Builders of packing lines need a ready-made handling unit that lifts a case, carries it sideways and stacks it along one row. They bolt it to their own columns, add their own gripper and control cabinet, and sell it inside their machine. They need a two-axis gantry palletizing manipulator, horizontal and vertical, driven by servo motors.

It works indoors in cardboard dust, behind a fence, two shifts a day. The cabinet supplies 3 x 220 V, 24 V DC and air at 6 bar. The gripper needs one 8 mm air hose and one signal cable.

| Item | Target or limit |
|---|---|
| Volume | 120 a year |
| Payload with gripper | 50 kg |
| Usable travel | at least 1,150 mm across, 550 mm up |
| Lowest tool face | at least 650 mm below the column heads |
| Speed, acceleration, loaded | 1 m/s, 2 m/s² on each axis |
| Rate over 1,150 x 550 mm | 6 cases a minute, with 0.4 s to grip and 0.4 s to release |
| Repeatability at the tool | ±0.5 mm |
| Column heads | two, 2,220 mm apart; at each, four M16 bolts from below on 90 mm (along the row) x 120 mm |
| Gripper | four M10 on 140 x 50 mm, two 8 mm dowels 140 mm apart, 50 mm clear opening |
| Room, moving parts included | 2,700 mm long, 600 mm deep, 1,800 mm above the column heads |
| Mass | at most 400 kg |
| Loss of power | the load stays up |
| Control overrun at full speed | each axis stops mechanically at both ends, without damage |

The designer's answer:

## What a case every ten seconds asks

At 1 m/s and 2 m/s², 1,150 mm takes 1.65 s and 550 mm takes 1.05 s. A cycle has four vertical and two horizontal moves: 4 x 1.05 + 2 x 1.65 + 0.8 = 8.3 s.

I estimate 46 kg for the ram and 122 kg for the carriage with both drives.

- Vertical (Z): 46 + 50 = 96 kg. Holding takes 942 N, accelerating upward 96 x 11.8 = 1,134 N.
- Horizontal (X): 218 kg. Accelerating takes 436 N.

## One closed beam, with the ram in front of it

| Choice | Taken | Alternative, and why it loses |
|---|---|---|
| Beam | box 220 x 200 x 6 | An HEA 200 has a torsion constant of 21 cm⁴. The ram's 155 N m would twist it about 1.1 mrad, its resistance to warping included: 1 mm at the tool. The box twists 0.02 mrad. |
| Number of beams | one | Two boxes of 120 x 200 x 6 put the ram between them, but add 47 kg and leave 13 kg for cross ties. |
| Vertical axis | ram sliding through the carriage | A fixed mast would always hang down among the stacked cases. |
| X drive | rack and pinion | A 25 x 25 ball screw turns at 2,400 rpm. With a 22 mm root and 1.5 m between bearings it whirls at about 1,860 rpm. A 40 x 40 screw would run, but weighs some 13 kg against the rack's 9 kg. |
| Z drive | rack and pinion | If a belt breaks, the motor's brake no longer holds the load. |
| Z motor | on the carriage | On the ram, its power and encoder cables would also have to pass through the second cable chain, and the rack would need a mast on the carriage. |

With 218 kg at mid-span the box sags 2,140 x 2,220³ / (48 x 210,000 x 3.15 x 10⁷) = 0.07 mm. A 10 mm wall would add 58 kg and use up the mass limit.

The ram hangs 165 mm ahead of the beam's centre. Over rails 170 mm apart, its 155 N m changes the load on each rail by 0.9 kN. The size 30 blocks are rated at 38.7 kN.

## Straight seats on a welded tube

The beam is too long for our mill, and our grinder takes only 0.5 mm off a face. Rails and racks therefore sit on 6 mm bars, clamped in a straight jig while the tube is shimmed and welded to them. The weldment is straightened to 0.3 mm, then the seats are ground to 5.5 mm. Shoulder strips line up rails and racks. M8 threads run through pad and wall, 11.5 mm in all. Ribs and bulkheads carry the load down to the feet.

## A ram held by one rail

The ram is a 90 x 80 x 6 tube, 1,510 mm long, with one rail in three blocks 150 mm apart. At its lowest the tool face is 1,140 mm below the bottom block's centre. Accelerating the payload sideways bends the tube 100 x 1,140³ / (3 x 210,000 x 2.17 x 10⁶) = 0.11 mm.

The housing is four 20 mm plates on a 24.5 mm saddle. Dowels fix its squareness. Their holes are reamed through one piece into the next while both are screwed up square, so the set stays together.

## Thrust, speed and brake

| | X | Z |
|---|---|---|
| Motor, rated and peak | 4.8 and 14.3 N m | 3.18 and 9.5 N m |
| Pinion | module 3, 20 teeth, 200 mm a turn | module 2, 24 teeth, 160 mm a turn |
| Thrust, rated and peak | 1,430 and 4,260 N | 1,180 and 3,540 N |
| Needed when accelerating, rotor included | about 680 N | about 1,220 N |
| Motor speed at 1 m/s | 3,000 rpm | 3,750 rpm |

Thrust is torque x 10 (reducer) x 0.95 (efficiency) / pitch radius. The X pinion works 67 mm beyond the nearer output bearing, and the bearings' centres are 32 mm apart. That bearing sees 4.26 x 99 / 32 = 13 kN from the thrust alone, and about 15 kN with the other tooth forces, against 54 kN static.

The Z motor runs above its rated speed. At 3,750 rpm, 1 kW gives 2.55 N m, and steady lifting takes 2.52 N m before the blocks' friction and the chain's weight. At full speed it therefore lifts in short overload. Its heat is no obstacle: with the load on all through the cycle, the effective thrust is about 960 N before friction, against 1,180 N rated. But accelerating upward ends at about 3.3 N m and 3,750 rpm, which must be checked on the motor's torque curve before release.

The 6 N m brake holds 6 x 10 / 0.0255 = 2,350 N, 2.5 times the loaded ram.

## When a limit fails

X sensors trip 30 mm before the buffers. Allowing 10 ms of delay, 20 mm remain, which would take 25 m/s² or, with the rotor, 8,500 N. The drive peaks at 4,260 N, so from full speed X ends its braking on the buffers. Z has 40 mm below and 30 mm above, which leaves 30 and 20 mm. With the rotor, stopping takes about 3,200 N downward and 2,500 N upward, against a peak of 3,540 N. Downward that is too close to show that Z stops short. If the same curve gives too little, the lower sensor must trip earlier.

If X meets its buffers at full speed with the drive off, I estimate 170 J, the motor's rotor included. The left buffer takes 270 J. The right pair takes 240 J. The saddle's bare edge would cover only about 63% of their cross-section, or some 150 J by area, short of 170 J, so a 10 mm striking plate on that edge covers both in full. That end needs a test. Z brings an estimated 89 J down to four buffers (128 J) and 49 J up to two (64 J). A drive that kept pushing at its peak would overload the buffers at every end, so that case needs a test too. Before this model is released, every end must get stronger buffers, sized for the impact plus the drive's peak thrust over their stroke. They may take some of the spare travel, and the stops that carry them must be recalculated, and the reducers checked for that thrust and the rotor's blow together. None of these changes is in the model yet: it still has the weaker buffers and their present stops.

## Making 120 a year

Plate and bar need no patterns or dies at this volume.

| Pieces | Material | Process, and what it asks |
|---|---|---|
| Beam and ram tubes, pads, shoulders | S235 | sawn, welded, ground, drilled; 0.5 mm left to grind |
| Ribs, bulkheads, feet, tool flange | S235 | laser-cut, welded; play for the tube's raw bore |
| Saddle, housing plates | S235 | laser-cut, milled; inside corners of 9 mm radius |
| Drive plates, draw blocks, stop blocks | 6061-T6 | milled or sawn, anodised |
| Pinions | 16MnCr5 | turned, hobbed, case hardened, bore ground |
| Trough, its back, chain tray | DC01, 3 mm | laser-cut, folded, powder coated |
| Flags, connector bracket, socket plate, striking plate | S235 | laser-cut, zinc plated; the bracket folded |

Rails, blocks, racks, reducers, motors, buffers, cable chains, sensors and the oil pump are bought.

## Hoses, cables and oil

Supplies plug into a bracket behind the beam. Five cables, an earth lead and the air hose run through an 18-link chain in a tray. Hose and tool cable go on through a 17-link chain and down inside the ram to sockets just above the flange. Each chain end grips its lines in rubber. The pump feeds seven blocks and two felt pinions, which oil the drive pinions and through them the racks.

## Building and servicing it

Rails, rack and blocks go on the beam, then the saddle. The housing grows plate by plate on its dowels, and the ram is hoisted up into its blocks. Each reducer, with plate and pinion, goes in as one unit; two draw screws set the mesh before four screws clamp it. The striking plate follows the X drive. Each felt pinion comes out through the reducer's opening. A spare housing plate must be reamed to its own set.

## Check against the brief

| Target | Verdict |
|---|---|
| Volume | met: no process here needs more than 120 a year |
| Payload, speed, acceleration | X met: about 680 of 4,260 N; Z takes about 1,220 of 3,540 N, but its torque at full speed isn't shown yet |
| Travel | met: 1,295 and 650 mm between limit sensors, for 1,150 and 550 mm |
| Lowest tool face | met: 750 mm below the column heads at the limit sensor, for 650 mm |
| Rate | met: 8.3 s a cycle, of 10 s |
| Repeatability | to be tested; mesh and reducer play is about 0.17 mm on X and 0.12 mm on Z |
| Column heads, gripper | met: threads, dowel holes and opening as given |
| Supplies | met: air and signal sockets at the ram's foot |
| Room | met: 2,420 mm long, 507 mm deep, about 1,620 mm above the column heads with the ram up, within 2,700, 600 and 1,800 mm |
| Mass | met by estimate: planned at 300 kg, the pieces add up to about 340 kg, of 400 kg |
| Loss of power | met: 2,350 N against 942 N |
| Overrun | with the drive off, met by estimate at every end; with the drive still pushing, missed at every end; all to be tested once the stops are changed |
| Dust, two shifts a day | to be tested: blocks have wipers and motors are IP65, but the racks run open and need covers if dust cakes on them; the life of gears and guides must still be worked out |

Other trade-offs:

- Seat accuracy depends on the straightening.
- At the top of its travel the Z chain has no straight link to spare.
- About 550 mm at one end of the Z rack and 370 mm at one end of each X rail lie beyond the travel.
- The buffers on the left end plate and on the tool flange meet nothing.

design.py (build123d, millimetres) builds the pieces and their assembly, and ends with product, the parts list, where each made piece names the folder of its shop programs. Its other words: bodies: what moves as one, the first standing still; joins: how the copies of a body hold; joints: a tree, each at 0 in the pose drawn; stops: copies that meet at the end of a range; loops: pins that close a linkage; couples: gears, screws, belts and cables; cables: drawn only; order: each copy with the way it comes from, and how far; show: about six seconds of the product at work; stands: false if it is held, hung or bolted down; mounted: what a wall, door or bench holds; carries: the load of its use; yearly: how many are made in a year; spec: the ratings, loads, sizes and flows of such a product; drives: what moves each axis; tools: tool points with their payload; tolerances: datums, sizes and fits that matter, by piece. Part 1 of 4:

FILE: design.py
"""Two-axis gantry palletizing manipulator: a rack-driven carriage on a box beam (X), and a rack-driven ram (Z)."""
from functools import cache
from math import acos, atan, atan2, cos, degrees, dist, floor, pi, radians, sin, sqrt, tan
from typing import NamedTuple

from build123d import *


UP, DOWN, LEFT, RIGHT, FORE, AFT = (0, 0, 1), (0, 0, -1), (-1, 0, 0), (1, 0, 0), (0, -1, 0), (0, 1, 0)
ON_BASE, HANGING = (Align.CENTER, Align.CENTER, Align.MIN), (Align.CENTER, Align.CENTER, Align.MAX)
BOTH = (-1, 1)

# ---- Standard sizes
PITCH = {3: 0.5, 4: 0.7, 6: 1, 8: 1.25, 10: 1.5, 12: 1, 16: 2}  # M12 is the sensors' fine thread
CLEARANCE = {3: 3.4, 4: 4.5, 6: 6.6, 8: 9, 10: 11}
COUNTERBORE = {3: (6, 3), 6: (11, 7), 8: (15, 9), 10: (18, 11)}  # diameter, depth
CAP_HEAD = {3: (5.5, 2.5), 4: (7, 3), 6: (10, 5), 8: (13, 6), 10: (16, 8)}  # ISO 4762: diameter, key
SUNK_HEAD = {4: (9, 2.5), 8: (18, 5)}  # ISO 10642: diameter, key
LEAD_IN = 0.5
EDGE_BREAK = 0.3  # on the cut edges that a hand or a cable meets

# ---- Size 30 profile rail and block; the rails are drilled to order
RAIL_W, RAIL_H, RAIL_WAIST, RAIL_PITCH, RAIL_BORE = 28, 26, 20.5, 90, (14, 12)
BLOCK_W, BLOCK_H, BLOCK_GAP, BLOCK_L, BLOCK_STEEL, BLOCK_HOLES, BLOCK_PORT = 60, 45, 6, 97.4, 70, 40, 36
RAIL_CHAMFER, SHOULDER_W, SHOULDER_H, BLOCK_SHOULDER = 1, 5.5, 4, 3  # the edges that line up rails, racks and blocks

# ---- Beam: origin on its top face, in the middle
BEAM_RISE = 965
BEAM_L, BEAM_W, BEAM_H, BEAM_R = 2390, 220, 200, 12
WALL = 6  # of beam and ram
# Beam and ram are too long for the mill, and the grinder takes 0.5 off a face. So pads, shoulders and feet don't follow the tube:
# they are clamped in a flat, straight jig while it is shimmed and welded to them, and the weldment is straightened to 0.3
PAD_BAR, PAD_T = 6, 5.5  # as welded on, and as ground
X_PAD_W, X_RACK_PAD_W, Z_PAD_W, Z_RACK_PAD_W = 40, 25, 35, 22
X_RAIL_Y, X_RAIL_START, X_RAIL_L, X_RAIL_FIRST, X_RAIL_SCREWS = 85, -1025, 2210, 75, 24
X_RACK_START, X_RACK_BACK = -325, 52
SPARE_HOLES, SPARE_Y = 3, 57  # the rack's row of holes runs on past its end
ROW_X, ROW_Z = [-830 + 450 * k for k in range(5)], -142
END_T, END_RISE, END_R, END_SCREWS = 15, 77, 4, (160, 140)
X_BUFFER_D, X_BUFFER_L, X_BUFFER_Z = 45, 40, 57
X_STUD, Z_STUD = (10, 14), (6, 10)  # of the buffers: thread, length
BULKHEAD_PLAY, BULKHEAD_WINDOW = 0.5, (150, 130, 35)
RIB_T, RIB_X = 6, 1040  # each foot lies under a rib, a bulkhead and the rear web
FOOT_L, FOOT_W, FOOT_T, FOOT_X, FOOT_Y, FOOT_SCREWS = 160, 180, 14.5, 1110, 20, (90, 120)  # bolt to the columns' heads
STOP_BUFFER_D, STOP_BUFFER_L, STOP_BUFFER_Y, STOP_BUFFER_Z = 60, 50, 147, -39  # left stop of X, behind the beam
LUG_T, STRIKER_T = 20, 15  # one carries that buffer and the other meets it
# From buffer to buffer. With a buffer squeezed by two thirds no metal meets, every block is on its rail and each pinion is in full mesh
X_RANGE, Z_RANGE = (-705, 650), (-20, 700)

# ---- Carriage: origin on the saddle's top, over the beam's centre line, in line with the ram
RAM_X, RAM_Y = 120, -165
SADDLE_T, SADDLE_LEFT, SADDLE_RIGHT, SADDLE_W, SADDLE_R = 24.5, -100, 375, 260, 4
TONGUE_RIGHT, TONGUE_FRONT, INSIDE_R = 141, -287, 9
X_BLOCK_X = (-20, 217)
PLATE_T, HOUSING_LEFT, HOUSING_W, HOUSING_H, SIDE_W = 20, -96, 232, 416, 175
Z_BLOCK_Z = (60, 210, 360)
FRONT_SCREW_Z, FRONT_DOWEL_Z = (22, 210, 398), (116, 304)
FOOT_SCREW_Y, FOOT_DOWEL_Y = (-57, -17, 23), (-37, 61)  # from the ram's axis
REAR_SCREW_Z, REAR_DOWEL_Z = (30, 180, 325), (110, 235)
LEFT_WINDOW, RIGHT_WINDOW = (-5, 140, 170, 90), (-5, 105, 130, 90)  # y, z, length, width
LEFT_NOTCH = (120, 30)  # the left stop block sinks into it as the buffers give
REAR_WINDOWS = ((72, 215, 220, 34), (-12, 120, 100, 70))  # x, z, length, width: for the oil lines, and to see mesh and flags
REAR_NOTCH = (58, 45)  # lets a key reach the screws of the left front block
GUSSET_T, GUSSET_L, GUSSET_H, GUSSET_TOE, GUSSET_TIP = 15, 190, 320, (40, 30), 22
GUSSET_X, GUSSET_SCREW_Z, GUSSET_HOLES = (-62, 102), (80, 270), ((66, 72, 76), (50, 170, 44))
STOP_LUG_W, STOP_LUG_L, STOP_LUG_H, STOP_X = 28, 72, 45, 60.5  # lower stops of Z
ARM_T, ARM_L, ARM_H, ARM_SCREW_X, ARM_DOWEL_X = 15, 200, 140, (-60, -20, 25, 65), (-80, 88)  # the dowels take the left stop's blow
OIL_SLOT = (40, -17, 60, 68)  # x, y, width, length
STRIKING_PLATE_T, STRIKING_PLATE_SCREW_Y = 10, 50  # on the saddle's right edge, where it meets the right buffers

# ---- Ram: origin on its axis, on top of the tool flange
RAM_W, RAM_D, RAM_L, RAM_R = 90, 80, 1510, 8
Z_RAIL_START, Z_RAIL_L, Z_RAIL_FIRST, Z_RAIL_SCREWS = 270, 1220, 70, 13
Z_RACK_START, Z_RACK_BACK = 65, -35
FLANGE_L, FLANGE_W, FLANGE_T = 205, 130, 19.5
TOOL_SCREWS, TOOL_OPENING = (140, 50), 50
TOOL_SOCKET_X, TOOL_SOCKET_Z, TOOL_PORT = (-15, 15), 23, 25  # signal and air, on the ram's back, where they stay under the beam
TOOL_PLATE_W, TOOL_PLATE_SPAN, TOOL_PLATE_SCREWS = 72, (-15, 32), (54, 23)  # from the sockets' height
TOP_L, TOP_W, TOP_T, TOP_SCREWS = 205, 120, 15, (115, 60)
LOWER_STOP, UPPER_STOP = (46, 80, 55), (49, 110, 35)
LOWER_BUFFER_X = 81
STOP_SCREWS, STOP_GRIP, WELD_ROOM = (32, 17), 24, 6
Z_BUFFER_D, Z_BUFFER_L = 25, 35
Z_BUFFER_Y = (7, 36)  # a pair on each stop lug and on the dog, from the ram's axis
DOG_L, DOG_W, DOG_T, DOG_BUFFER_X = 30, 55, 15, 17  # upper stop of Z, behind the rack

# ---- Cable chains, their trough and tray
LINK_PITCH, LINK_H, LINK_W, LINK_CHEEK, LINK_BAR, LINK_PIN, LINK_BEND = 65, 56, 76, 8, 7, 16, 45
PEG_D, PEG_R, PEG_H, PEG_PLAY = 8, 18, 2.4, 0.2  # stop pegs between the cheeks: a joint goes from straight to LINK_BEND, and never backward
X_LINKS, Z_LINKS = 18, 17
CHAIN_END, CHAIN_EAR, CHAIN_FLANGE = 30, 36, 6
CHAIN_R = LINK_PITCH / (2 * sin(radians(LINK_BEND / 2)))
CHAIN_WINDOW = (LINK_H - 2 * LINK_BAR, LINK_W - 2 * LINK_CHEEK)
GRIP_L, GRIP_NOSE, GRIP_PLAY = 12, 6, 0.3  # strain relief in each chain end, which also lines the steel window
X_LANES = {"earth": 4, "trunk": 7, "air": 8, "Z encoder": 6.5, "Z power": 10, "X power": 9, "X encoder": 6.5}  # diameters, side by side
TOOL_D, Z_LANE = 6, 8  # the tool cable, and how far it and the hose lie from the Z chain's middle
Z_CHAIN_LEAD = 135  # how much higher its moving end stands than its fixed one
X_CHAIN_X, X_CHAIN_Y, X_CHAIN_Z = 112, 170, -275  # fixed end, behind the beam
SHEET, THIN_PLATE, EAR_PLATE = 3, 5, 6
TROUGH_L, TROUGH_W, TROUGH_H, TROUGH_LEG, TROUGH_FOOT, TROUGH_Z, TROUGH_TAB = 166, 96, 606, 115, 150, 251, 26
TROUGH_SCREW_Y, TROUGH_SCREW_Z, GROMMET_D, GROMMET_Z, SHELF_L = 63, (25, 125), 20, 30, 104
GROMMET_BORE, GROMMET_RIM = 15, (25, 2)
TRAY_FROM, TRAY_TO, TRAY_W, TRAY_H = -860, 100, 108, 45
BRACKET_T, BRACKET_L, BRACKET_W, BRACKET_H, BRACKET_TOP, BRACKET_Z = 3, 170, 110, 125, 185, -335
BRACKET_SCREW_X, BRACKET_SCREW_Z, EARTH_AT = (35, 135), 170, (60, 105)
POWER_SOCKETS, SIGNAL_SOCKETS, TRUNK_SOCKET, AIR_SOCKET = [(50, 100), (88, 100)], [(92, 58), (60, 58)], (26, 58), (48, 22)  # y, z
POWER_D, TRUNK_D, SIGNAL_D, AIR_D, SOCKET_OUT, AIR_TAIL = 25, 20, 16, 14, 12, 20  # 220 V, 24 V and the encoders each have their own shell
CHAIN_PLATE_W, CHAIN_PLATE_H = 82, 150
CLIP_W, CLIP_T, CLIP_LINER, CLIP_LEG = 15, 1, 1.8, 11  # P-clips DIN 3016: band, rubber, and from the bundle to the screw
MOTOR_BUNDLE, SMALL_BUNDLE, OIL_BUNDLE = 20, 18, 10  # what they hold
GUSSET_CLIPS, WALL_CLIP = ((140, 20), (17, 150)), (-15, 182)  # their screws in the gussets and inside the right wall

# ---- Sensors and oiling
SENSOR_D, SENSOR_L, SENSOR_GAP = 12, 55, 1.5
# From limit sensor to buffer. From full speed Z stops short of its buffers, and X ends its braking on them
X_OVERTRAVEL, Z_OVERTRAVEL = (30, 30), (40, 30)
FLAG_L, FLAG_W, FLAG_SCREWS = 100, 15, 70  # a flag covers its sensor until the buffer is solid
X_SENSORS, X_HOME = [(-75, -100), (25, -100), (-50, -122)], -600  # x, z: lower limit, upper limit, home
Z_SENSORS, Z_HOME = [(25, 330), (25, 50), (0, 190)], 600
BOX_AT, BOX_L, BOX_W, BOX_H, BOX_PORTS = (-33, 285), 170, 30, 25, [-56 + 16 * k for k in range(8)]
PUMP_AT, PUMP_W, PUMP_H, PUMP_EARS = (50, 70), 70, 60, 86
MANIFOLD_AT, MANIFOLD_L, MANIFOLD_H, MANIFOLD_PORTS = (-20, 10), 134, 16, [-48 + 12 * k for k in range(9)]
OILER_W, OILER_ANGLE, OILER_THREAD, OILER_FLATS = 25, 190, 9, 16
OIL_FEED = (48, 8)  # y and z of the line from the pump to the manifold
SENSOR_PLUG_L, PUMP_EAR_T, PUMP_SPOUT, MANIFOLD_W, MANIFOLD_INLET, MANIFOLD_NIPPLE = 28, 5, 8, 16, 6, 12
ELBOW_MOUTH, OILER_PORT, TERMINAL_TAIL = (18, 0, 12), (-9, 0, -13.5), (23, 0, 3.3)  # where their lines enter
TERMINAL_T, LOCK_WASHER = 1, (6.4, 11, 0.7)  # DIN 6798 A

# ---- Drives: origin on the reducer's mounting face, z toward the motor, the rack on the +y side
HELIX, PRESSURE, BACKLASH = 19.528, 20, 0.04  # backlash in modules
RACK_DOWEL = 750  # one pin takes the thrust
PINION_L, PINION_HUB, PINION_ROOT, PINION_BORE, PINION_RECESS = 60, 42, 1, 25, (35, 8)
KEY_W, KEY_H, KEY_L, KEY_SHAFT, KEY_HUB, KEY_R = 8, 7, 40, 4, 3.3, 0.5  # DIN 6885 A
WASHER_D, WASHER_T = 33, 7
SUN_TEETH, PLANET_TEETH, RING_TEETH = 12, 48, 108
RATIO = 1 + RING_TEETH // SUN_TEETH
CARRIER_DECK, CARRIER_CHEEK, PLANET_PLAY = 9, 6, 0.2
OUTPUT_BEARING, INPUT_BEARING, SEAL = (35, 62, 18), (20, 42, 12), (35, 52, 7)  # taper rollers 32007 (43 kN, 54 kN static), 6004, DIN 3760
DRIVE_PLATE_T, MESH_SLIDE = 15, 2
CLAMP_WASHER, CLAMP_RECESS = (8.4, 16, 1.6), (17, 10)  # ISO 7089; width and depth
DRAW_L, DRAW_W, DRAW_GAP, DRAW_SCREW_X, DRAW_FOOT_X = 90, 15, 6, 30, 12
PLUG_L, PLUG_W, PLUG_H, PLUG_TAIL = 30, 22, 15, 10
PLUG_CODES = ((14, 14, 22), (8, 17, 18))  # power, encoder: the socket's length and width, and its screws' pitch; neither plug enters the other's
X_DRIVE_X, Z_DRIVE_Z = 310, 275


class Drive(NamedTuple):
    module: float  # helical rack and pinion
    teeth: int
    face: float
    rack: float  # side of the rack's square section
    rack_length: float
    rack_hole: tuple  # screw, dowel, distance from the back
    rack_screws: tuple  # first, pitch, count
    felt: int  # teeth of the oiling pinion
    plate: tuple  # length, rear edge, front edge
    clamps: tuple  # x, and the two y of the clamping screws
    reducer: float  # diameter
    stack: tuple  # lengths of output housing, ring gear, neck and motor adapter
    nose: tuple  # pilot diameter, length
    bolt: int  # into the reducer, and through the motor's flange
    gear: float  # module of the planetary stage
    frame: float  # motor flange
    motor_pcd: float
    motor_pilot: float
    body: tuple  # width, length with the flange
    cap: tuple  # diameter, length
    shaft: tuple  # diameter, length
    bearing: tuple
    iron: tuple  # the stator's stack: start, length, outside, bore
    brake: float  # length
    plugs: tuple  # power and encoder: y, z, height of the socket, way that the cable leaves
    torque: tuple  # N m, rated and peak

    @property
    def radius(self):
        return pitch_radius(self.module, self.teeth)

    @property
    def pitch_line(self):
        return self.rack - self.module

    @property
    def height(self):
        return sum(self.stack)


X = Drive(3, 20, 30, 29, 1500, (8, 8, 9), (90, 190, 8), 18, (128, -110, 110), (50, -88, 88), 120, (38, 50, 37, 30), (80, 20), 8, 0.8,
          130, 145, 110, (120, 180), (112, 30), (22, 50), (25, 52, 15), (32, 116, 108, 63), 0, ((-14, 130, 2, DOWN), (14, 195, 2, DOWN)), (4.8, 14.3))
Z = Drive(2, 24, 25, 24, 1375, (6, 6, 8), (62.5, 125, 11), 24, (180, -71, 74), (72, -42, 53), 94, (25, 30, 32, 32), (70, 35), 6, 0.6,
          90, 100, 80, (84, 130), (104, 30), (16, 35), (17, 40, 12), (25, 54, 76, 47), 26, ((0, 115, 8, AFT), (-14, 146, 8, AFT)), (3.18, 9.5))
REDUCER_PCD, MOTOR_FLANGE, SHIELD, END_WINDING, AIR_GAP = 100, 12, 16, 8, 0.5


def pitch_radius(module, teeth):
    return module * teeth / (2 * cos(radians(HELIX)))


def facing(at, z, x=None):
    return Plane(at, x_dir=x, z_dir=z).location


def point(frame, *at):
    return tuple(round(v, 3) for v in (frame * Pos(*at)).position)


def way(frame, direction):
    return tuple(round(a - b, 4) for a, b in zip((frame * Pos(*direction)).position, frame.position))


def grid(dx, dy, z=0):
    return [(i * dx / 2, j * dy / 2, z) for i in BOTH for j in BOTH]


def bolt_circle(pcd, z=0):
    return grid(pcd / sqrt(2), pcd / sqrt(2), z)


# ---- Sizes and places that follow
RAM_FOOT = FLANGE_T
BEAM_TOP = RAM_FOOT + BEAM_RISE
SADDLE_TOP = BEAM_TOP + PAD_T + BLOCK_H + SADDLE_T
BEAM, CARRIAGE, RAM = Pos(0, 0, BEAM_TOP), Pos(RAM_X, 0, SADDLE_TOP), Pos(RAM_X, RAM_Y, RAM_FOOT)
HOUSING_RIGHT = HOUSING_LEFT + HOUSING_W
WALL_X = (HOUSING_LEFT + PLATE_T / 2, HOUSING_RIGHT - PLATE_T / 2)
SIDE_FRONT = -(RAM_D / 2 + PAD_T + BLOCK_H)  # from the ram's axis
SIDE_REAR = SIDE_FRONT + SIDE_W
HOUSING_REAR = RAM_Y + SIDE_REAR
X_DRIVE_Y = X_RACK_BACK - X.pitch_line - X.radius
Z_DRIVE_Y = Z_RACK_BACK + Z.pitch_line + Z.radius  # from the ram's axis
AXIS = {X: CARRIAGE * Pos(X_DRIVE_X, X_DRIVE_Y, DRIVE_PLATE_T),
        Z: CARRIAGE * facing((HOUSING_RIGHT + DRIVE_PLATE_T, RAM_Y + Z_DRIVE_Y, Z_DRIVE_Z), RIGHT, UP)}
GEARMOTOR = {X: AXIS[X], Z: AXIS[Z] * Rot(0, 0, 90)}  # the Z motor's plugs face the rear
REACH = {X: DRIVE_PLATE_T + SADDLE_T + BLOCK_H - X.rack / 2,  # from the mounting face to the middle of the rack
         Z: HOUSING_RIGHT + DRIVE_PLATE_T - RAM_W / 2 - PAD_T - Z.rack / 2}
ALONG = {X: RAM_X + X_DRIVE_X - X_RACK_START, Z: SADDLE_TOP + Z_DRIVE_Z - RAM_FOOT - Z_RACK_START}  # the pinion on its rack
X_STOP_X = RAM_X + HOUSING_LEFT + X_RANGE[0] - STRIKER_T - STOP_BUFFER_L
STOP_LUG_TOP = RAM_FOOT + RAM_L - UPPER_STOP[2] - Z_BUFFER_L + Z_RANGE[0] - SADDLE_TOP
DOG_TOP = SADDLE_TOP - SADDLE_T - Z_RANGE[1] - Z_BUFFER_L - RAM_FOOT
DOG_Y = sum(Z_BUFFER_Y) / 2
LINKS = {X: X_LINKS, Z: Z_LINKS}
TROUGH_CHAIN_X = TROUGH_L - HOUSING_LEFT - 2 * CHAIN_R
Z_CHAIN_PIN = RAM_FOOT + RAM_L + TOP_T + CHAIN_END - Z_CHAIN_LEAD
SHELF_TOP = Z_CHAIN_PIN - CHAIN_END - SADDLE_TOP - TROUGH_Z
TRAY_Z = X_CHAIN_Z - LINK_H / 2 - 1.5 - SHEET
LANE = {name: sum(X_LANES[n] + 1 for n in list(X_LANES)[:k]) + (X_LANES[name] - CHAIN_WINDOW[1]) / 2 + 1.5 for k, name in enumerate(X_LANES)}
GRIP_HOLES = {X: [(LANE[name], d) for name, d in X_LANES.items()], Z: [(-Z_LANE, X_LANES["air"]), (Z_LANE, TOOL_D)]}
# Each limit flag meets its sensor the overtravel before the buffer: centre along the axis, and track
X_FLAGS = [(RAM_X + x + trip + side * FLAG_L / 2, z + SADDLE_TOP - BEAM_TOP)
           for (x, z), trip, side in zip(X_SENSORS, (X_RANGE[0] + X_OVERTRAVEL[0], X_RANGE[1] - X_OVERTRAVEL[1], X_HOME), (-1, 1, -1))]
Z_FLAGS = [(SADDLE_TOP + z - RAM_FOOT - trip + side * FLAG_L / 2, x)
           for (x, z), trip, side in zip(Z_SENSORS, (Z_RANGE[0] + Z_OVERTRAVEL[0], Z_RANGE[1] - Z_OVERTRAVEL[1], Z_HOME), (1, -1, -1))]


def oiler_at(d):
    span = d.radius + pitch_radius(d.module, d.felt)
    return span * cos(radians(OILER_ANGLE)), span * sin(radians(OILER_ANGLE))


# ---- Holes: each piece has a table of them, which also places its screws and drives its programs
class Holes(NamedTuple):
    kind: str  # tapped, clear, counterbored, countersunk, reamed or drilled
    d: float  # the screw's, the pin's or the hole's
    way: tuple
    at: list  # their mouths
    depth: float
    blind: bool = False
    bore: tuple = None  # a counterbore other than the usual one

    @property
    def counterbore(self):
        return self.bore or COUNTERBORE[self.d]

    @property
    def core(self):
        return round(self.d - (PITCH[self.d] if self.kind == "tapped" else 0.2) + 0.01, 1)

    @property
    def mouths(self):
        return [facing(at, -Vector(self.way)) for at in self.at]


def drill(table):
    for h in table.values():
        with Locations(*h.mouths):
            if h.kind == "counterbored":
                CounterBoreHole(CLEARANCE[h.d] / 2, h.counterbore[0] / 2, h.counterbore[1], h.depth)
            elif h.kind == "countersunk":
                CounterSinkHole(CLEARANCE[h.d] / 2, SUNK_HEAD[h.d][0] / 2, h.depth, 90)
            elif h.kind == "reamed" and h.blind:
                CounterSinkHole(h.d / 2, h.d / 2 + LEAD_IN, h.depth, 90)
                Hole(h.core / 2, h.depth + 0.5)
            else:
                Hole((CLEARANCE[h.d] if h.kind == "clear" else h.d) / 2, h.depth)
            if h.kind == "tapped" and h.blind:
                Hole(h.core / 2, h.depth + 3 * PITCH[h.d])


def rail_spots(first, count):
    return [first + RAIL_PITCH * k for k in range(count)]


def rail_holes(first, count):
    return {"screws": Holes("counterbored", 8, DOWN, [(x, 0, RAIL_H) for x in rail_spots(first, count)], RAIL_H, bore=RAIL_BORE)}


def rack_holes(d):
    (first, pitch, count), (screw, dowel, back) = d.rack_screws, d.rack_hole
    return {"screws": Holes("counterbored", screw, DOWN, [(first + pitch * k, -back, d.rack) for k in range(count)], d.rack),
            "dowel": Holes("reamed", dowel, DOWN, [(RACK_DOWEL, -back, d.rack)], d.rack)}


def rack_pad_holes(d):
    return {job: Holes(kind, h.d, DOWN, [(x, y, PAD_T) for x, y, _ in h.at], PAD_T)
            for (job, h), kind in zip(rack_holes(d).items(), ("tapped", "reamed"))}


def drive_plate_holes(d):
    return {"reducer": Holes("counterbored", d.bolt, UP, bolt_circle(REDUCER_PCD), DRIVE_PLATE_T),
            "draw": Holes("tapped", 6, FORE, [(s * DRAW_SCREW_X, d.plate[2], DRIVE_PLATE_T / 2) for s in BOTH], 20, True)}


def clamp_spots(d):
    return [(s * d.clamps[0], y) for s in BOTH for y in d.clamps[1:]]


def draw_spots(d):
    return [(s * DRAW_FOOT_X, d.plate[2] + DRAW_GAP + DRAW_W / 2) for s in BOTH]


def side_holes(outer, inward):
    """What both side walls have; x runs to the rear from the ram's axis, and y up."""
    middle = PLATE_T / 2
    return {"rear": Holes("counterbored", 8, inward, [(SIDE_REAR - middle, z, outer) for z in REAR_SCREW_Z], PLATE_T),
            "rear dowels": Holes("reamed", 8, inward, [(SIDE_REAR - middle, z, outer) for z in REAR_DOWEL_Z], PLATE_T),
            "front": Holes("tapped", 8, RIGHT, [(SIDE_FRONT, z, middle) for z in FRONT_SCREW_Z], 17, True),
            "front dowels": Holes("reamed", 8, RIGHT, [(SIDE_FRONT, z, middle) for z in FRONT_DOWEL_Z], 15, True),
            "foot": Holes("tapped", 8, AFT, [(y, 0, middle) for y in FOOT_SCREW_Y], 17, True)}


def stop_screws(size):
    spots = [(size[0], y, size[2] / 2 + z) for y, z, _ in grid(*STOP_SCREWS)]
    return Holes("counterbored", 6, LEFT, spots, size[0], bore=(COUNTERBORE[6][0], size[0] - STOP_GRIP))


X_RAIL_HOLES, Z_RAIL_HOLES = rail_holes(X_RAIL_FIRST, X_RAIL_SCREWS), rail_holes(Z_RAIL_FIRST, Z_RAIL_SCREWS)
X_RAIL_SPOTS = rail_spots(X_RAIL_START + X_RAIL_FIRST, X_RAIL_SCREWS)
Z_RAIL_SPOTS = rail_spots(Z_RAIL_START + Z_RAIL_FIRST, Z_RAIL_SCREWS)
X_PAD_HOLES = {"rail": Holes("tapped", 8, DOWN, [(x, 0, PAD_T) for x in X_RAIL_SPOTS], PAD_T)}
Z_PAD_HOLES = {"rail": Holes("tapped", 8, DOWN, [(x, 0, PAD_T) for x in Z_RAIL_SPOTS], PAD_T)}
BEAM_HOLES = {
    "rails": Holes("tapped", 8, DOWN, [(x, s * X_RAIL_Y, 0) for s in BOTH for x in X_RAIL_SPOTS], WALL + 2),
    **{f"rack {job}": h._replace(at=[(X_RACK_START + x, X_RACK_BACK + y, 0) for x, y, _ in h.at], depth=WALL) for job, h in rack_pad_holes(X).items()},
    "spare": Holes("tapped", 6, DOWN, [(X_RACK_START + X.rack_screws[0] - X.rack_screws[1] * (k + 1), SPARE_Y, 0) for k in range(SPARE_HOLES)], WALL),
    "feet": Holes("tapped", 16, UP, [(s * FOOT_X + x, FOOT_Y + y, -BEAM_H) for s in BOTH for x, y, _ in grid(*FOOT_SCREWS)], WALL),
    "front row": Holes("tapped", 8, AFT, [(x, -BEAM_W / 2, ROW_Z) for x in ROW_X], WALL),
    "tray": Holes("tapped", 6, FORE, [(x, BEAM_W / 2, ROW_Z) for x in ROW_X if x < TRAY_TO], WALL),
    "bracket": Holes("tapped", 6, FORE, [(X_CHAIN_X + x, BEAM_W / 2, BRACKET_Z + BRACKET_SCREW_Z) for x in BRACKET_SCREW_X], WALL),
    "flags": Holes("tapped", 4, FORE, [(x + s * FLAG_SCREWS / 2, BEAM_W / 2, z) for x, z in X_FLAGS for s in BOTH], WALL)}
TOOL_PLATE_SPOTS = [(s * TOOL_PLATE_SCREWS[0] / 2, TOOL_PLATE_SCREWS[1]) for s in BOTH]
RAM_HOLES = {
    "tool sockets": Holes("drilled", TOOL_PORT, FORE, [(x, RAM_D / 2, TOOL_SOCKET_Z) for x in TOOL_SOCKET_X], WALL),
    "tool plate": Holes("tapped", 4, FORE, [(x, RAM_D / 2, TOOL_SOCKET_Z + z) for x, z in TOOL_PLATE_SPOTS], WALL),
    "rail": Holes("tapped", 8, AFT, [(0, -RAM_D / 2, z) for z in Z_RAIL_SPOTS], WALL),
    **{f"rack {job}": h._replace(way=LEFT, at=[(RAM_W / 2, Z_RACK_BACK - y, Z_RACK_START + x) for x, y, _ in h.at], depth=WALL) for job, h in rack_pad_holes(Z).items()},
    **{f"stops {side}": Holes("tapped", 6, (-side, 0, 0), [(side * RAM_W / 2, y, level + z) for level in (LOWER_STOP[2] / 2, RAM_L - UPPER_STOP[2] / 2) for y, z, _ in grid(*STOP_SCREWS)], WALL)
       for side in BOTH},
    "flags": Holes("tapped", 4, FORE, [(x, RAM_D / 2, z + s * FLAG_SCREWS / 2) for z, x in Z_FLAGS for s in BOTH], WALL)}
BULKHEAD_HOLES = {"end plate": Holes("tapped", 10, DOWN, grid(*END_SCREWS, END_T), END_T)}
FOOT_HOLES = {"column": Holes("tapped", 16, DOWN, grid(*FOOT_SCREWS, FOOT_T), FOOT_T)}
LUG_HOLES = {"buffer": Holes("tapped", 10, DOWN, [(STOP_BUFFER_Y - BEAM_W / 2, 0, LUG_T)], LUG_T)}
END_HOLES = {"screws": Holes("counterbored", 10, DOWN, grid(*END_SCREWS, END_T), END_T),
             "buffers": Holes("tapped", 10, DOWN, [(s * X_RAIL_Y, BEAM_H / 2 + X_BUFFER_Z, END_T) for s in BOTH], END_T)}
FLAG_HOLES = {"screws": Holes("countersunk", 4, DOWN, [(s * FLAG_SCREWS / 2, 0, THIN_PLATE) for s in BOTH], THIN_PLATE)}
SADDLE_HOLES = {
    "blocks": Holes("counterbored", 8, DOWN, [(x + i, s * X_RAIL_Y + j, 0) for x in X_BLOCK_X for s in BOTH for i, j, _ in grid(BLOCK_HOLES, BLOCK_HOLES)], SADDLE_T, bore=(14, 8.5)),
    "walls": Holes("counterbored", 8, UP, [(x, RAM_Y + y, -SADDLE_T) for x in WALL_X for y in FOOT_SCREW_Y], SADDLE_T),
    "dowels": Holes("reamed", 8, UP, [(WALL_X[0], RAM_Y + y, -SADDLE_T) for y in FOOT_DOWEL_Y], SADDLE_T),  # through, to be reamed with the left wall
    "gussets": Holes("tapped", 8, DOWN, [(x, HOUSING_REAR + GUSSET_L - GUSSET_TOE[0] / 2, 0) for x in GUSSET_X], 17, True),
    "clamps": Holes("tapped", 8, DOWN, [(X_DRIVE_X + x, X_DRIVE_Y + y, 0) for x, y in clamp_spots(X)], 17, True),
    "draw block": Holes("tapped", 6, DOWN, [(X_DRIVE_X + x, X_DRIVE_Y + y, 0) for x, y in draw_spots(X)], 14, True),
    "oiler": Holes("counterbored", 6, DOWN, [(X_DRIVE_X + oiler_at(X)[0], X_DRIVE_Y + oiler_at(X)[1], 0)], SADDLE_T),
    "pump": Holes("tapped", 6, DOWN, [(PUMP_AT[0], PUMP_AT[1] + s * PUMP_EARS / 2, 0) for s in BOTH], 14, True),
    "manifold": Holes("tapped", 4, DOWN, [(MANIFOLD_AT[0], MANIFOLD_AT[1] + s * (MANIFOLD_L / 2 - 6), 0) for s in BOTH], 11, True),
    "arm": Holes("tapped", 8, FORE, [(x, SADDLE_W / 2, -SADDLE_T / 2) for x in ARM_SCREW_X], 17, True),
    "striking plate": Holes("tapped", 8, LEFT, [(SADDLE_RIGHT, s * STRIKING_PLATE_SCREW_Y, -SADDLE_T / 2) for s in BOTH], 17, True),
    "arm dowels": Holes("reamed", 10, FORE, [(x, SADDLE_W / 2, -SADDLE_T / 2) for x in ARM_DOWEL_X], 16, True)}
FRONT_HOLES = {
    "blocks": Holes("counterbored", 8, DOWN, [(i, z + j, PLATE_T) for z in Z_BLOCK_Z for i, j, _ in grid(BLOCK_HOLES, BLOCK_HOLES)], PLATE_T, bore=(14, 8.5)),
    "walls": Holes("counterbored", 8, DOWN, [(x, z, PLATE_T) for x in WALL_X for z in FRONT_SCREW_Z], PLATE_T, bore=(14, 9)),
    "dowels": Holes("reamed", 8, DOWN, [(x, z, PLATE_T) for x in WALL_X for z in FRONT_DOWEL_Z], PLATE_T)}
LEFT_HOLES = {**side_holes(0, UP),
              "foot dowels": Holes("reamed", 8, AFT, [(y, 0, PLATE_T / 2) for y in FOOT_DOWEL_Y], 12, True),
              "trough": Holes("tapped", 6, UP, [(s * TROUGH_SCREW_Y, TROUGH_Z + z, 0) for s in BOTH for z in TROUGH_SCREW_Z], PLATE_T)}
RIGHT_HOLES = {**side_holes(PLATE_T, DOWN),
               "clamps": Holes("tapped", 8, DOWN, [(Z_DRIVE_Y - y, Z_DRIVE_Z + x, PLATE_T) for x, y in clamp_spots(Z)], PLATE_T),
               "draw block": Holes("tapped", 6, DOWN, [(Z_DRIVE_Y - y, Z_DRIVE_Z + x, PLATE_T) for x, y in draw_spots(Z)], PLATE_T),
               "clip": Holes("tapped", 6, UP, [(*WALL_CLIP, 0)], 13, True),
               "oiler": Holes("counterbored", 6, DOWN, [(Z_DRIVE_Y - oiler_at(Z)[1], Z_DRIVE_Z + oiler_at(Z)[0], PLATE_T)], PLATE_T)}
STOP_LUG_HOLES = {"screws": Holes("tapped", 8, FORE, [(0, 0, z) for z in (-11, 10 - STOP_LUG_H)], 17, True),
                  "buffers": Holes("tapped", 6, DOWN, [(0, y + PLATE_T - SIDE_REAR, 0) for y in Z_BUFFER_Y], 13, True)}
REAR_HOLES = {
    "gussets": Holes("counterbored", 8, DOWN, [(x, z, PLATE_T) for x in GUSSET_X for z in GUSSET_SCREW_Z], PLATE_T),
    "sensors": Holes("tapped", SENSOR_D, DOWN, [(x, z, PLATE_T) for x, z in Z_SENSORS], PLATE_T),
    "lugs": Holes("counterbored", 8, UP, [(s * STOP_X, STOP_LUG_TOP + z, 0) for s in BOTH for _, _, z in STOP_LUG_HOLES["screws"].at], PLATE_T),
    "box": Holes("tapped", 4, UP, [(BOX_AT[0], BOX_AT[1] + s * (BOX_L / 2 - 8), 0) for s in BOTH], 12, True),
    "left": Holes("tapped", 8, RIGHT, [(HOUSING_LEFT + PLATE_T, z, PLATE_T / 2) for z in REAR_SCREW_Z], 17, True),
    "right": Holes("tapped", 8, LEFT, [(HOUSING_RIGHT - PLATE_T, z, PLATE_T / 2) for z in REAR_SCREW_Z], 17, True),
    "left dowels": Holes("reamed", 8, RIGHT, [(HOUSING_LEFT + PLATE_T, z, PLATE_T / 2) for z in REAR_DOWEL_Z], 12, True),
    "right dowels": Holes("reamed", 8, LEFT, [(HOUSING_RIGHT - PLATE_T, z, PLATE_T / 2) for z in REAR_DOWEL_Z], 12, True)}
GUSSET_SCREWS = {"back": Holes("tapped", 8, RIGHT, [(0, z, GUSSET_T / 2) for z in GUSSET_SCREW_Z], 17, True),
                 "toe": Holes("clear", 8, FORE, [(GUSSET_L - GUSSET_TOE[0] / 2, GUSSET_TOE[1], GUSSET_T / 2)], GUSSET_TOE[1]),
                 "clips": Holes("tapped", 6, DOWN, [(*at, GUSSET_T) for at in GUSSET_CLIPS], GUSSET_T)}
ARM_HOLES = {"screws": Holes("clear", 8, UP, [(x, -SADDLE_T / 2, 0) for x in ARM_SCREW_X], ARM_T),
             "dowels": Holes("reamed", 10, UP, [(x, -SADDLE_T / 2, 0) for x in ARM_DOWEL_X], ARM_T),
             "sensors": Holes("tapped", SENSOR_D, UP, [(x, z, 0) for x, z in X_SENSORS], ARM_T),
             "earth": Holes("tapped", 6, UP, [(75, -45, 0)], ARM_T)}
STRIKING_PLATE_HOLES = {"screws": Holes("countersunk", 8, DOWN, [(s * STRIKING_PLATE_SCREW_Y, -SADDLE_T / 2, STRIKING_PLATE_T) for s in BOTH], STRIKING_PLATE_T)}
CHAIN_EARS = {"ears": Holes("tapped", 6, DOWN, [(s * CHAIN_EAR, 0, EAR_PLATE) for s in BOTH], EAR_PLATE)}
DRAW_HOLES = {"foot": Holes("counterbored", 6, DOWN, [(s * DRAW_FOOT_X, DRAW_W / 2, DRIVE_PLATE_T) for s in BOTH], DRIVE_PLATE_T),
              "draw": Holes("clear", 6, FORE, [(s * DRAW_SCREW_X, DRAW_W, DRIVE_PLATE_T / 2) for s in BOTH], DRAW_W)}
FLANGE_HOLES = {"tool": Holes("tapped", 10, UP, grid(*TOOL_SCREWS), FLANGE_T),
                "dowels": Holes("reamed", 8, UP, [(s * TOOL_SCREWS[0] / 2, 0, 0) for s in BOTH], FLANGE_T)}
TOOL_PLATE_HOLES = {"screws": Holes("countersunk", 4, DOWN, [(x, y, THIN_PLATE) for x, y in TOOL_PLATE_SPOTS], THIN_PLATE)}
TOP_HOLES = {"stops": Holes("counterbored", 8, DOWN, grid(*TOP_SCREWS, TOP_T), TOP_T),
             "chain": Holes("tapped", 6, DOWN, [(s * CHAIN_EAR, 0, TOP_T) for s in BOTH], TOP_T)}
LOWER_STOP_HOLES = {"screws": stop_screws(LOWER_STOP),
                    "buffer": Holes("tapped", 6, DOWN, [(LOWER_BUFFER_X - RAM_W / 2, 0, LOWER_STOP[2])], 15, True)}
UPPER_STOP_HOLES = {"screws": stop_screws(UPPER_STOP),
                    "top plate": Holes("tapped", 8, DOWN, [((TOP_SCREWS[0] - RAM_W) / 2, s * TOP_SCREWS[1] / 2, UPPER_STOP[2]) for s in BOTH], 17, True)}
DOG_HOLES = {"buffers": Holes("tapped", 6, DOWN, [(DOG_BUFFER_X, y - DOG_Y, DOG_T) for y in Z_BUFFER_Y], DOG_T)}


# ---- Outlines of the plates
def rounded(corners, radius):
    with BuildSketch() as outline:
        Polygon(*corners, align=None)
        if radius:
            fillet(outline.vertices(), radius)
    return outline.sketch


def span(x0, x1, y0, y1, radius=0):
    return rounded([(x0, y0), (x1, y0), (x1, y1), (x0, y1)], radius)


def centred(length, width, radius=0):
    return span(-length / 2, length / 2, -width / 2, width / 2, radius)


def ram_opening():
    """Passes the ram with its blocks, rack and flags through the saddle."""
    side, rack, rear, step = RAM_W / 2 + 3, RAM_W / 2 + PAD_T + Z.rack + 5, RAM_D / 2 + THIN_PLATE + 3, Z_RACK_BACK + Z.rack + 4
    corners = [(-side, SIDE_FRONT - 2), (rack, SIDE_FRONT - 2), (rack, step), (side, step), (side, rear), (-side, rear)]
    return rounded([(x, RAM_Y + y) for x, y in corners], INSIDE_R)


def oil_slot():
    x, y, width, length = OIL_SLOT
    return span(x - width / 2, x + width / 2, y - length / 2, y + length / 2, INSIDE_R)


def nose_room(d):
    return d.nose[0] + 2 * MESH_SLIDE + 2


def saddle_outline():
    with BuildSketch() as outline:
        Polygon((SADDLE_LEFT, TONGUE_FRONT), (TONGUE_RIGHT, TONGUE_FRONT), (TONGUE_RIGHT, -SADDLE_W / 2), (SADDLE_RIGHT, -SADDLE_W / 2),
                (SADDLE_RIGHT, SADDLE_W / 2), (SADDLE_LEFT, SADDLE_W / 2), align=None)
        inner, *outer = outline.vertices().sort_by_distance((TONGUE_RIGHT, -SADDLE_W / 2, 0))
        fillet(outer, SADDLE_R)
        fillet(outline.vertices().sort_by_distance(inner)[0], INSIDE_R)
        add([ram_opening(), oil_slot()], mode=Mode.SUBTRACT)
        with Locations((X_DRIVE_X, X_DRIVE_Y)):
            Circle(nose_room(X) / 2, mode=Mode.SUBTRACT)
    return outline.sketch


def windowed(plate, *windows):
    with BuildSketch() as outline:
        add(plate)
        for x, y, length, width in windows:
            with Locations((x, y)):
                SlotOverall(length, width, rotation=90, mode=Mode.SUBTRACT)
    return outline.sketch


def front_outline():
    return span(HOUSING_LEFT, HOUSING_RIGHT, 0, HOUSING_H)


def left_outline():
    width, depth = LEFT_NOTCH
    with BuildSketch() as outline:
        add(span(SIDE_FRONT, SIDE_REAR, 0, HOUSING_H))
        with Locations((0, HOUSING_H)):
            RectangleRounded(width, 2 * depth, INSIDE_R, mode=Mode.SUBTRACT)
    return windowed(outline.sketch, LEFT_WINDOW)


def right_outline():
    with BuildSketch() as outline:
        add(span(SIDE_FRONT, SIDE_REAR, 0, HOUSING_H))
        with Locations((Z_DRIVE_Y, Z_DRIVE_Z)):
            Circle(nose_room(Z) / 2, mode=Mode.SUBTRACT)
    return windowed(outline.sketch, RIGHT_WINDOW)


def rear_outline():
    width, height = REAR_NOTCH
    with BuildSketch() as outline:
        add(span(HOUSING_LEFT + PLATE_T, HOUSING_RIGHT - PLATE_T, 0, HOUSING_H))
        with Locations((X_BLOCK_X[0], 0)):
            RectangleRounded(width, 2 * height, INSIDE_R, mode=Mode.SUBTRACT)
    return windowed(outline.sketch, *REAR_WINDOWS)


def gusset_outline():
    with BuildSketch() as outline:
        Polygon((0, 0), (GUSSET_L, 0), (GUSSET_L, GUSSET_TOE[1]), (GUSSET_L - GUSSET_TOE[0], GUSSET_TOE[1]), (GUSSET_TIP, GUSSET_H), (0, GUSSET_H), align=None)
        fillet(outline.vertices().filter_by(lambda v: v.X > 0 and v.Y > 0), 8)
        for x, y, diameter in GUSSET_HOLES:
            with Locations((x, y)):
                Circle(diameter / 2, mode=Mode.SUBTRACT)
    return outline.sketch


def end_outline():
    with BuildSketch() as outline:
        add(span(-BEAM_W / 2, BEAM_W / 2, -BEAM_H / 2, BEAM_H / 2 + END_RISE))
        fillet(outline.vertices().group_by(Axis.Y)[0], BEAM_R)
        fillet(outline.vertices().group_by(Axis.Y)[-1], END_R)
    return outline.sketch


def bulkhead_outline():
    """It stands on the tube's floor, with play at its sides and top for the raw bore."""
    side, floor_at = BEAM_W / 2 - WALL - BULKHEAD_PLAY, WALL - BEAM_H / 2
    with BuildSketch() as outline:
        add(span(-side, side, floor_at, -floor_at - 2 * BULKHEAD_PLAY, BEAM_R - WALL))
        RectangleRounded(*BULKHEAD_WINDOW, mode=Mode.SUBTRACT)
    return outline.sketch


def foot_outline():
    return centred(FOOT_L, FOOT_W, 8)


def lug_outline():
    reach, radius = STOP_BUFFER_Y - BEAM_W / 2, STOP_BUFFER_D / 2
    with BuildSketch() as outline:
        add(span(0, reach, -radius, radius))
        with Locations((reach, 0)):
            Circle(radius)
    return outline.sketch


def striker_outline():
    with BuildSketch() as outline:
        Circle(STOP_BUFFER_D / 2)
    return outline.sketch


def arm_outline():
    return span(HOUSING_LEFT, HOUSING_LEFT + ARM_L, -ARM_H, 0, 3)


def striking_plate_outline():
    """x runs to the rear, and y up from the saddle's top; it covers both right buffers, and its notch clears the rack."""
    half, middle = X_BUFFER_D / 2 + 0.5, BEAM_TOP + X_BUFFER_Z - SADDLE_TOP
    inner, outer, low, high = X_RAIL_Y - half, X_RAIL_Y + half, middle - half, middle + half
    return rounded([(-outer, low), (-inner, low), (-inner, -SADDLE_T), (inner, -SADDLE_T), (inner, low), (outer, low), (outer, high), (-outer, high)], 2)


def with_chain_window(plate):
    with BuildSketch() as outline:
        add(plate)
        RectangleRounded(*CHAIN_WINDOW, 5, mode=Mode.SUBTRACT)
    return outline.sketch


def chain_plate_outline():
    """x runs up from the chain's axis, and y toward the beam; the notch takes the arm."""
    low, near, notch = -CHAIN_EAR - 12, X_CHAIN_Y - SADDLE_W / 2, SADDLE_TOP - ARM_H - BEAM_TOP - X_CHAIN_Z - 2 * CHAIN_R
    far, high = near - CHAIN_PLATE_W - 4, low + CHAIN_PLATE_H
    return with_chain_window(rounded([(low, far), (high - 45, far), (high, near - ARM_T - 15), (high, near - ARM_T), (notch, near - ARM_T), (notch, near), (low, near)], 0))


def shelf_outline():
    return with_chain_window(centred(SHELF_L, TROUGH_W - 2 * SHEET))


def top_outline():
    return with_chain_window(centred(TOP_L, TOP_W, END_R))


def flange_outline():
    with BuildSketch() as outline:
        RectangleRounded(FLANGE_L, FLANGE_W, END_R)
        Circle(TOOL_OPENING / 2, mode=Mode.SUBTRACT)
    return outline.sketch


def tool_plate_outline():
    with BuildSketch() as outline:
        add(span(-TOOL_PLATE_W / 2, TOOL_PLATE_W / 2, *TOOL_PLATE_SPAN, 3))
        for x, diameter in zip(TOOL_SOCKET_X, (SIGNAL_D, AIR_D)):
            with Locations((x, 0)):
                Circle(diameter / 2 + 0.2, mode=Mode.SUBTRACT)
    return outline.sketch


def drive_plate_outline(d):
    length, rear, front = d.plate
    return span(-length / 2, length / 2, rear, front, END_R)


def flag_outline():
    return centred(FLAG_L, FLAG_W, 2)


def plate(outline, thickness, holes, base=0):
    with BuildPart() as piece:
        extrude(Plane.XY.offset(base) * outline, amount=thickness, dir=UP)
        drill(holes)
    return piece.part


def bar(x0, x1, y0, y1, height, holes):
    return plate(span(x0, x1, y0, y1), height, holes)


def pad(x0, x1, width, edge, holes):
    """The seat of a rail or rack; beyond y = edge it stays as rolled, and carries the shoulder."""
    with BuildPart() as piece:
        extrude(span(x0, x1, edge + SHOULDER_W - width, edge + SHOULDER_W), amount=PAD_BAR, dir=UP)
        extrude(Plane.XY.offset(PAD_T) * span(x0, x1, edge - width, edge), amount=PAD_BAR, dir=UP, mode=Mode.SUBTRACT)
        drill(holes)
    return piece.part


def shoulder(length):
    """A strip along a pad's edge; the rail or rack is pushed against its ground side, y = 0."""
    return bar(0, length, 0, SHOULDER_W, SHOULDER_H, {})


class Section(NamedTuple):
    """A bent sheet, by the corners of its middle line; its bends have one thickness of radius."""
    plane: Plane
    thickness: float
    corners: list

    @property
    def sketch(self):
        with BuildSketch(self.plane) as section:
            with BuildLine():
                FilletPolyline(*self.corners, radius=1.5 * self.thickness)
            trace(line_width=self.thickness)
        return section.sketch


def cut_edges(sheet):
    """Both edges of a bent sheet's rim, whose faces are one thickness wide."""
    def across(edge):
        return abs(edge.length - SHEET) < 0.01

    return [edge for face in sheet.faces() if any(map(across, face.edges())) for edge in face.edges() if not across(edge)]


def channel(t, width, first, last):
    return [(t / 2, first), (t / 2, t / 2), (width - t / 2, t / 2), (width - t / 2, last)]


TRAY_SECTION = Section(Plane.YZ.offset(TRAY_FROM), SHEET, channel(SHEET, TRAY_W, ROW_Z - TRAY_Z + 15, TRAY_H))
BRACKET_SECTION = Section(Plane.XY, BRACKET_T, channel(BRACKET_T, BRACKET_L, BRACKET_W, BRACKET_W))
TROUGH_SIDE, TROUGH_END, TROUGH_TIP = (TROUGH_W - SHEET) / 2, TROUGH_L - SHEET / 2, TROUGH_W / 2 + TROUGH_TAB
TROUGH_SECTION = Section(Plane.XY, SHEET, [(TROUGH_END, -TROUGH_TIP), (TROUGH_END, -TROUGH_SIDE), (SHEET / 2, -TROUGH_SIDE), (SHEET / 2, TROUGH_W / 2)])
TROUGH_BACK_SECTION = Section(Plane.XY, SHEET, [(SHEET, TROUGH_SIDE), (TROUGH_END, TROUGH_SIDE), (TROUGH_END, TROUGH_TIP)])


# ---- The beam
def make_beam_tube():
    with BuildPart() as tube:
        with BuildSketch(Plane.YZ):
            with Locations((0, -BEAM_H / 2)):
                RectangleRounded(BEAM_W, BEAM_H, BEAM_R)
                RectangleRounded(BEAM_W - 2 * WALL, BEAM_H - 2 * WALL, BEAM_R - WALL, mode=Mode.SUBTRACT)
        extrude(amount=BEAM_L / 2, both=True)
        drill(BEAM_HOLES)
    return tube.part


def make_x_rail_pad():
    return pad(-BEAM_L / 2, BEAM_L / 2, X_PAD_W, RAIL_W / 2, X_PAD_HOLES)


def make_x_rack_pad():
    return pad(0, X.rack_length, X_RACK_PAD_W, 0, rack_pad_holes(X))


def make_x_rail_shoulder():
    return shoulder(X_RAIL_L)


def make_x_rack_shoulder():
    return shoulder(X.rack_length)


def make_bulkhead():
    return plate(bulkhead_outline(), END_T, BULKHEAD_HOLES)


def make_rib():
    return plate(bulkhead_outline(), RIB_T, {})


def make_foot_pad():
    return plate(foot_outline(), FOOT_T, FOOT_HOLES)


def make_x_stop_lug():
    return plate(lug_outline(), LUG_T, LUG_HOLES)


def make_end_plate():
    return plate(end_outline(), END_T, END_HOLES)


def make_flag():
    return plate(flag_outline(), THIN_PLATE, FLAG_HOLES)


def make_chain_tray():
    """A channel that hangs from the beam's rear face by its tall side."""
    with BuildPart() as tray:
        extrude(TRAY_SECTION.sketch, amount=TRAY_TO - TRAY_FROM, dir=RIGHT)
        chamfer(cut_edges(tray), EDGE_BREAK)
        with BuildSketch(Plane.XZ):
            with Locations(*[(x, z - TRAY_Z) for x, _, z in BEAM_HOLES["tray"].at]):
                Circle(CLEARANCE[6] / 2)
        extrude(amount=-SHEET, mode=Mode.SUBTRACT)
    return tray.part

def make_connector_bracket():
    """The X chain ends on its left wall, and the cabinet's cables plug into its right wall."""
    t = BRACKET_T
    with BuildPart() as bracket:
        extrude(BRACKET_SECTION.sketch, amount=BRACKET_H, dir=UP)
        with BuildSketch(Plane.XZ):
            add(span(BRACKET_SCREW_X[0] - 18, BRACKET_SCREW_X[1] + 18, BRACKET_H, BRACKET_TOP))
        extrude(amount=-t)
        with BuildSketch(Plane.XZ):
            with Locations(*[(x, BRACKET_SCREW_Z) for x in BRACKET_SCREW_X], EARTH_AT):
                Circle(CLEARANCE[6] / 2)
        extrude(amount=-t, mode=Mode.SUBTRACT)
        with BuildSketch(Plane.YZ):
            with Locations((X_CHAIN_Y - BEAM_W / 2, X_CHAIN_Z - BRACKET_Z)):
                RectangleRounded(*CHAIN_WINDOW[::-1], 5)
                with GridLocations(1, 2 * CHAIN_EAR, 1, 2):
                    Circle(CLEARANCE[6] / 2)
        extrude(amount=t, mode=Mode.SUBTRACT)
        with BuildSketch(Plane.YZ.offset(BRACKET_L)):
            for spots, diameter in ((POWER_SOCKETS, POWER_D), (SIGNAL_SOCKETS, SIGNAL_D), ([TRUNK_SOCKET], TRUNK_D), ([AIR_SOCKET], AIR_D)):
                with Locations(*spots):
                    Circle(diameter / 2 + 0.2)
        extrude(amount=-t, mode=Mode.SUBTRACT)
    return bracket.part


# ---- The carriage
def saddle_shoulder():
    """Lines up the rear pair of blocks; the front pair floats until its screws are tight."""
    with BuildSketch() as strip:
        add(saddle_outline())
        add(span(SADDLE_LEFT, SADDLE_RIGHT, X_RAIL_Y + BLOCK_W / 2, SADDLE_W / 2), mode=Mode.INTERSECT)
    return strip.sketch


def make_saddle():
    with BuildPart() as saddle:
        extrude(saddle_outline(), amount=SADDLE_T, dir=DOWN)
        extrude(Plane.XY.offset(-SADDLE_T) * saddle_shoulder(), amount=BLOCK_SHOULDER, dir=DOWN)
        drill(SADDLE_HOLES)
    return saddle.part


def front_shoulder():
    """Lines up the ram's three blocks."""
    return span(-BLOCK_W / 2 - SHOULDER_W, -BLOCK_W / 2, 10, HOUSING_H - 10)


def make_front_plate():
    with BuildPart() as front:
        extrude(front_outline(), amount=PLATE_T, dir=UP)
        extrude(front_shoulder(), amount=BLOCK_SHOULDER, dir=DOWN)
        drill(FRONT_HOLES)
    return front.part


def make_left_wall():
    return plate(left_outline(), PLATE_T, LEFT_HOLES)


def make_right_wall():
    return plate(right_outline(), PLATE_T, RIGHT_HOLES)


def make_rear_plate():
    return plate(rear_outline(), PLATE_T, REAR_HOLES)


def make_gusset():
    return plate(gusset_outline(), GUSSET_T, GUSSET_SCREWS)


def make_z_stop_lug():
    return plate(span(-STOP_LUG_W / 2, STOP_LUG_W / 2, -STOP_LUG_L, 0), STOP_LUG_H, STOP_LUG_HOLES, -STOP_LUG_H)


def make_chain_arm():
    return plate(arm_outline(), ARM_T, ARM_HOLES)


def make_striker():
    return plate(striker_outline(), STRIKER_T, {})


def make_striking_plate():
    return plate(striking_plate_outline(), STRIKING_PLATE_T, STRIKING_PLATE_HOLES)


def make_chain_plate():
    return plate(chain_plate_outline(), EAR_PLATE, CHAIN_EARS)


def trough_wall(section):
    """The trough is open toward the ram, with a foot whose tabs screw to the left wall."""
    with BuildPart() as trough:
        extrude(section.sketch, amount=TROUGH_H, dir=UP)
        extrude(Plane.XZ * span(TROUGH_LEG, 2 * TROUGH_L, TROUGH_FOOT, 2 * TROUGH_H, 3), amount=TROUGH_W, both=True, mode=Mode.SUBTRACT)
        chamfer(cut_edges(trough), EDGE_BREAK)
        with BuildSketch(Plane.YZ.offset(TROUGH_L)):
            with Locations(*[(s * TROUGH_SCREW_Y, z) for s in BOTH for z in TROUGH_SCREW_Z]):
                Circle(CLEARANCE[6] / 2)
        extrude(amount=-SHEET, mode=Mode.SUBTRACT)
    return trough.part


def make_trough():
    return trough_wall(TROUGH_SECTION)


def make_trough_back():
    with BuildPart() as back:  # welded on, since the channel is too deep for the brake
        add(trough_wall(TROUGH_BACK_SECTION))
        with Locations(facing((TROUGH_CHAIN_X, TROUGH_W / 2, GROMMET_Z), AFT)):
            Hole(GROMMET_D / 2, SHEET)
    return back.part


def make_trough_shelf():
    return plate(shelf_outline(), EAR_PLATE, CHAIN_EARS)


def drive_plate(d):
    """Carries a reducer by its pilot, and slides in slots to set the mesh."""
    with BuildPart() as piece:
        extrude(drive_plate_outline(d), amount=DRIVE_PLATE_T, dir=UP)
        with Locations((0, 0, DRIVE_PLATE_T)):
            CounterSinkHole(d.nose[0] / 2, d.nose[0] / 2 + LEAD_IN, DRIVE_PLATE_T, 90)
        for width, depth in ((CLEARANCE[8], DRIVE_PLATE_T), CLAMP_RECESS):
            with BuildSketch(Plane.XY.offset(DRIVE_PLATE_T)):
                with Locations(*clamp_spots(d)):
                    SlotCenterToCenter(2 * MESH_SLIDE, width, rotation=90)
            extrude(amount=-depth, mode=Mode.SUBTRACT)
        drill(drive_plate_holes(d))
    return piece.part


def make_x_drive_plate():
    return drive_plate(X)


def make_z_drive_plate():
    return drive_plate(Z)


def make_draw_block():
    return bar(-DRAW_L / 2, DRAW_L / 2, 0, DRAW_W, DRIVE_PLATE_T, DRAW_HOLES)


def helical_gear(module, teeth, width, hand, backlash):
    """Involute teeth; one points along +x halfway across. hand: 1 right, -1 left."""
    r, slant = pitch_radius(module, teeth), atan(tan(radians(PRESSURE)) / cos(radians(HELIX)))
    base, root, tip = r * cos(slant), r - 1.25 * module, r + module
    twist = hand * width * tan(radians(HELIX)) / r

    def flank(tooth, side, radius):
        roll = acos(min(base / radius, 1))
        angle = 2 * pi * tooth / teeth - twist / 2 + side * (pi / (2 * teeth) - backlash / (2 * r) + tan(slant) - slant - tan(roll) + roll)
        return radius * cos(angle), radius * sin(angle)

    radii = [root] + [max(base, root + 0.3) + (tip - max(base, root + 0.3)) * k / 4 for k in range(5)]
    with BuildSketch() as section:
        with BuildLine():
            for tooth in range(teeth):
                Spline(*[flank(tooth, -1, radius) for radius in radii])
                RadiusArc(flank(tooth, -1, tip), flank(tooth, 1, tip), -tip)
                Spline(*[flank(tooth, 1, radius) for radius in radii[::-1]])
                RadiusArc(flank(tooth, 1, root), flank(tooth + 1, -1, root), -root)
        make_face()
    return Solid.extrude_linear_with_rotation(section.face(), (0, 0, 0), (0, 0, width), degrees(twist))


def pinion(d):
    # Its bore is ground after hardening; the flanks stay as hobbed, with more backlash
    with BuildPart() as piece:
        add(helical_gear(d.module, d.teeth, d.face, -1, BACKLASH * d.module))
        with Locations((0, 0, d.face)):
            Cylinder(PINION_HUB / 2, PINION_L - d.face, align=ON_BASE)
        chamfer(piece.faces().sort_by(Axis.Z)[-1].edges(), 1)
        with Locations((0, 0, PINION_L)):
            CounterSinkHole(PINION_BORE / 2, PINION_BORE / 2 + 1, PINION_L, 90)
        Cylinder(PINION_RECESS[0] / 2, PINION_RECESS[1], align=ON_BASE, mode=Mode.SUBTRACT)
        for diameter, z in ((PINION_HUB, d.face), PINION_RECESS):
            fillet([e for e in piece.edges().filter_by(GeomType.CIRCLE) if abs(2 * e.radius - diameter) + abs(e.center().Z - z) < 0.01], PINION_ROOT)
        extrude(span(0, PINION_BORE / 2 + KEY_HUB, -KEY_W / 2, KEY_W / 2, KEY_R), amount=PINION_L, dir=UP, mode=Mode.SUBTRACT)
    return piece.part


def make_x_pinion():
    return pinion(X)


def make_z_pinion():
    return pinion(Z)


def make_pinion_washer():
    with BuildPart() as washer:
        Cylinder(WASHER_D / 2, WASHER_T, align=ON_BASE)
        chamfer(washer.edges().filter_by(GeomType.CIRCLE), LEAD_IN)
        drill({"screw": Holes("countersunk", 8, DOWN, [(0, 0, WASHER_T)], WASHER_T)})
    return washer.part


# ---- The ram
def make_ram_tube():
    with BuildPart() as tube:
        with BuildSketch():
            RectangleRounded(RAM_W, RAM_D, RAM_R)
            RectangleRounded(RAM_W - 2 * WALL, RAM_D - 2 * WALL, RAM_R - WALL, mode=Mode.SUBTRACT)
        extrude(amount=RAM_L)
        drill(RAM_HOLES)
    return tube.part


def make_z_rail_pad():
    return pad(0, RAM_L, Z_PAD_W, RAIL_W / 2, Z_PAD_HOLES)


def make_z_rack_pad():
    return pad(0, Z.rack_length, Z_RACK_PAD_W, 0, rack_pad_holes(Z))


def make_z_rail_shoulder():
    return shoulder(Z_RAIL_L)


def make_z_rack_shoulder():
    return shoulder(Z.rack_length)


def make_tool_flange():
    return plate(flange_outline(), FLANGE_T, FLANGE_HOLES)


def make_tool_socket_plate():
    return plate(tool_plate_outline(), THIN_PLATE, TOOL_PLATE_HOLES)


def make_stop_dog():
    return bar(0, DOG_L, -DOG_W / 2, DOG_W / 2, DOG_T, DOG_HOLES)


def make_top_plate():
    return plate(top_outline(), TOP_T, TOP_HOLES)
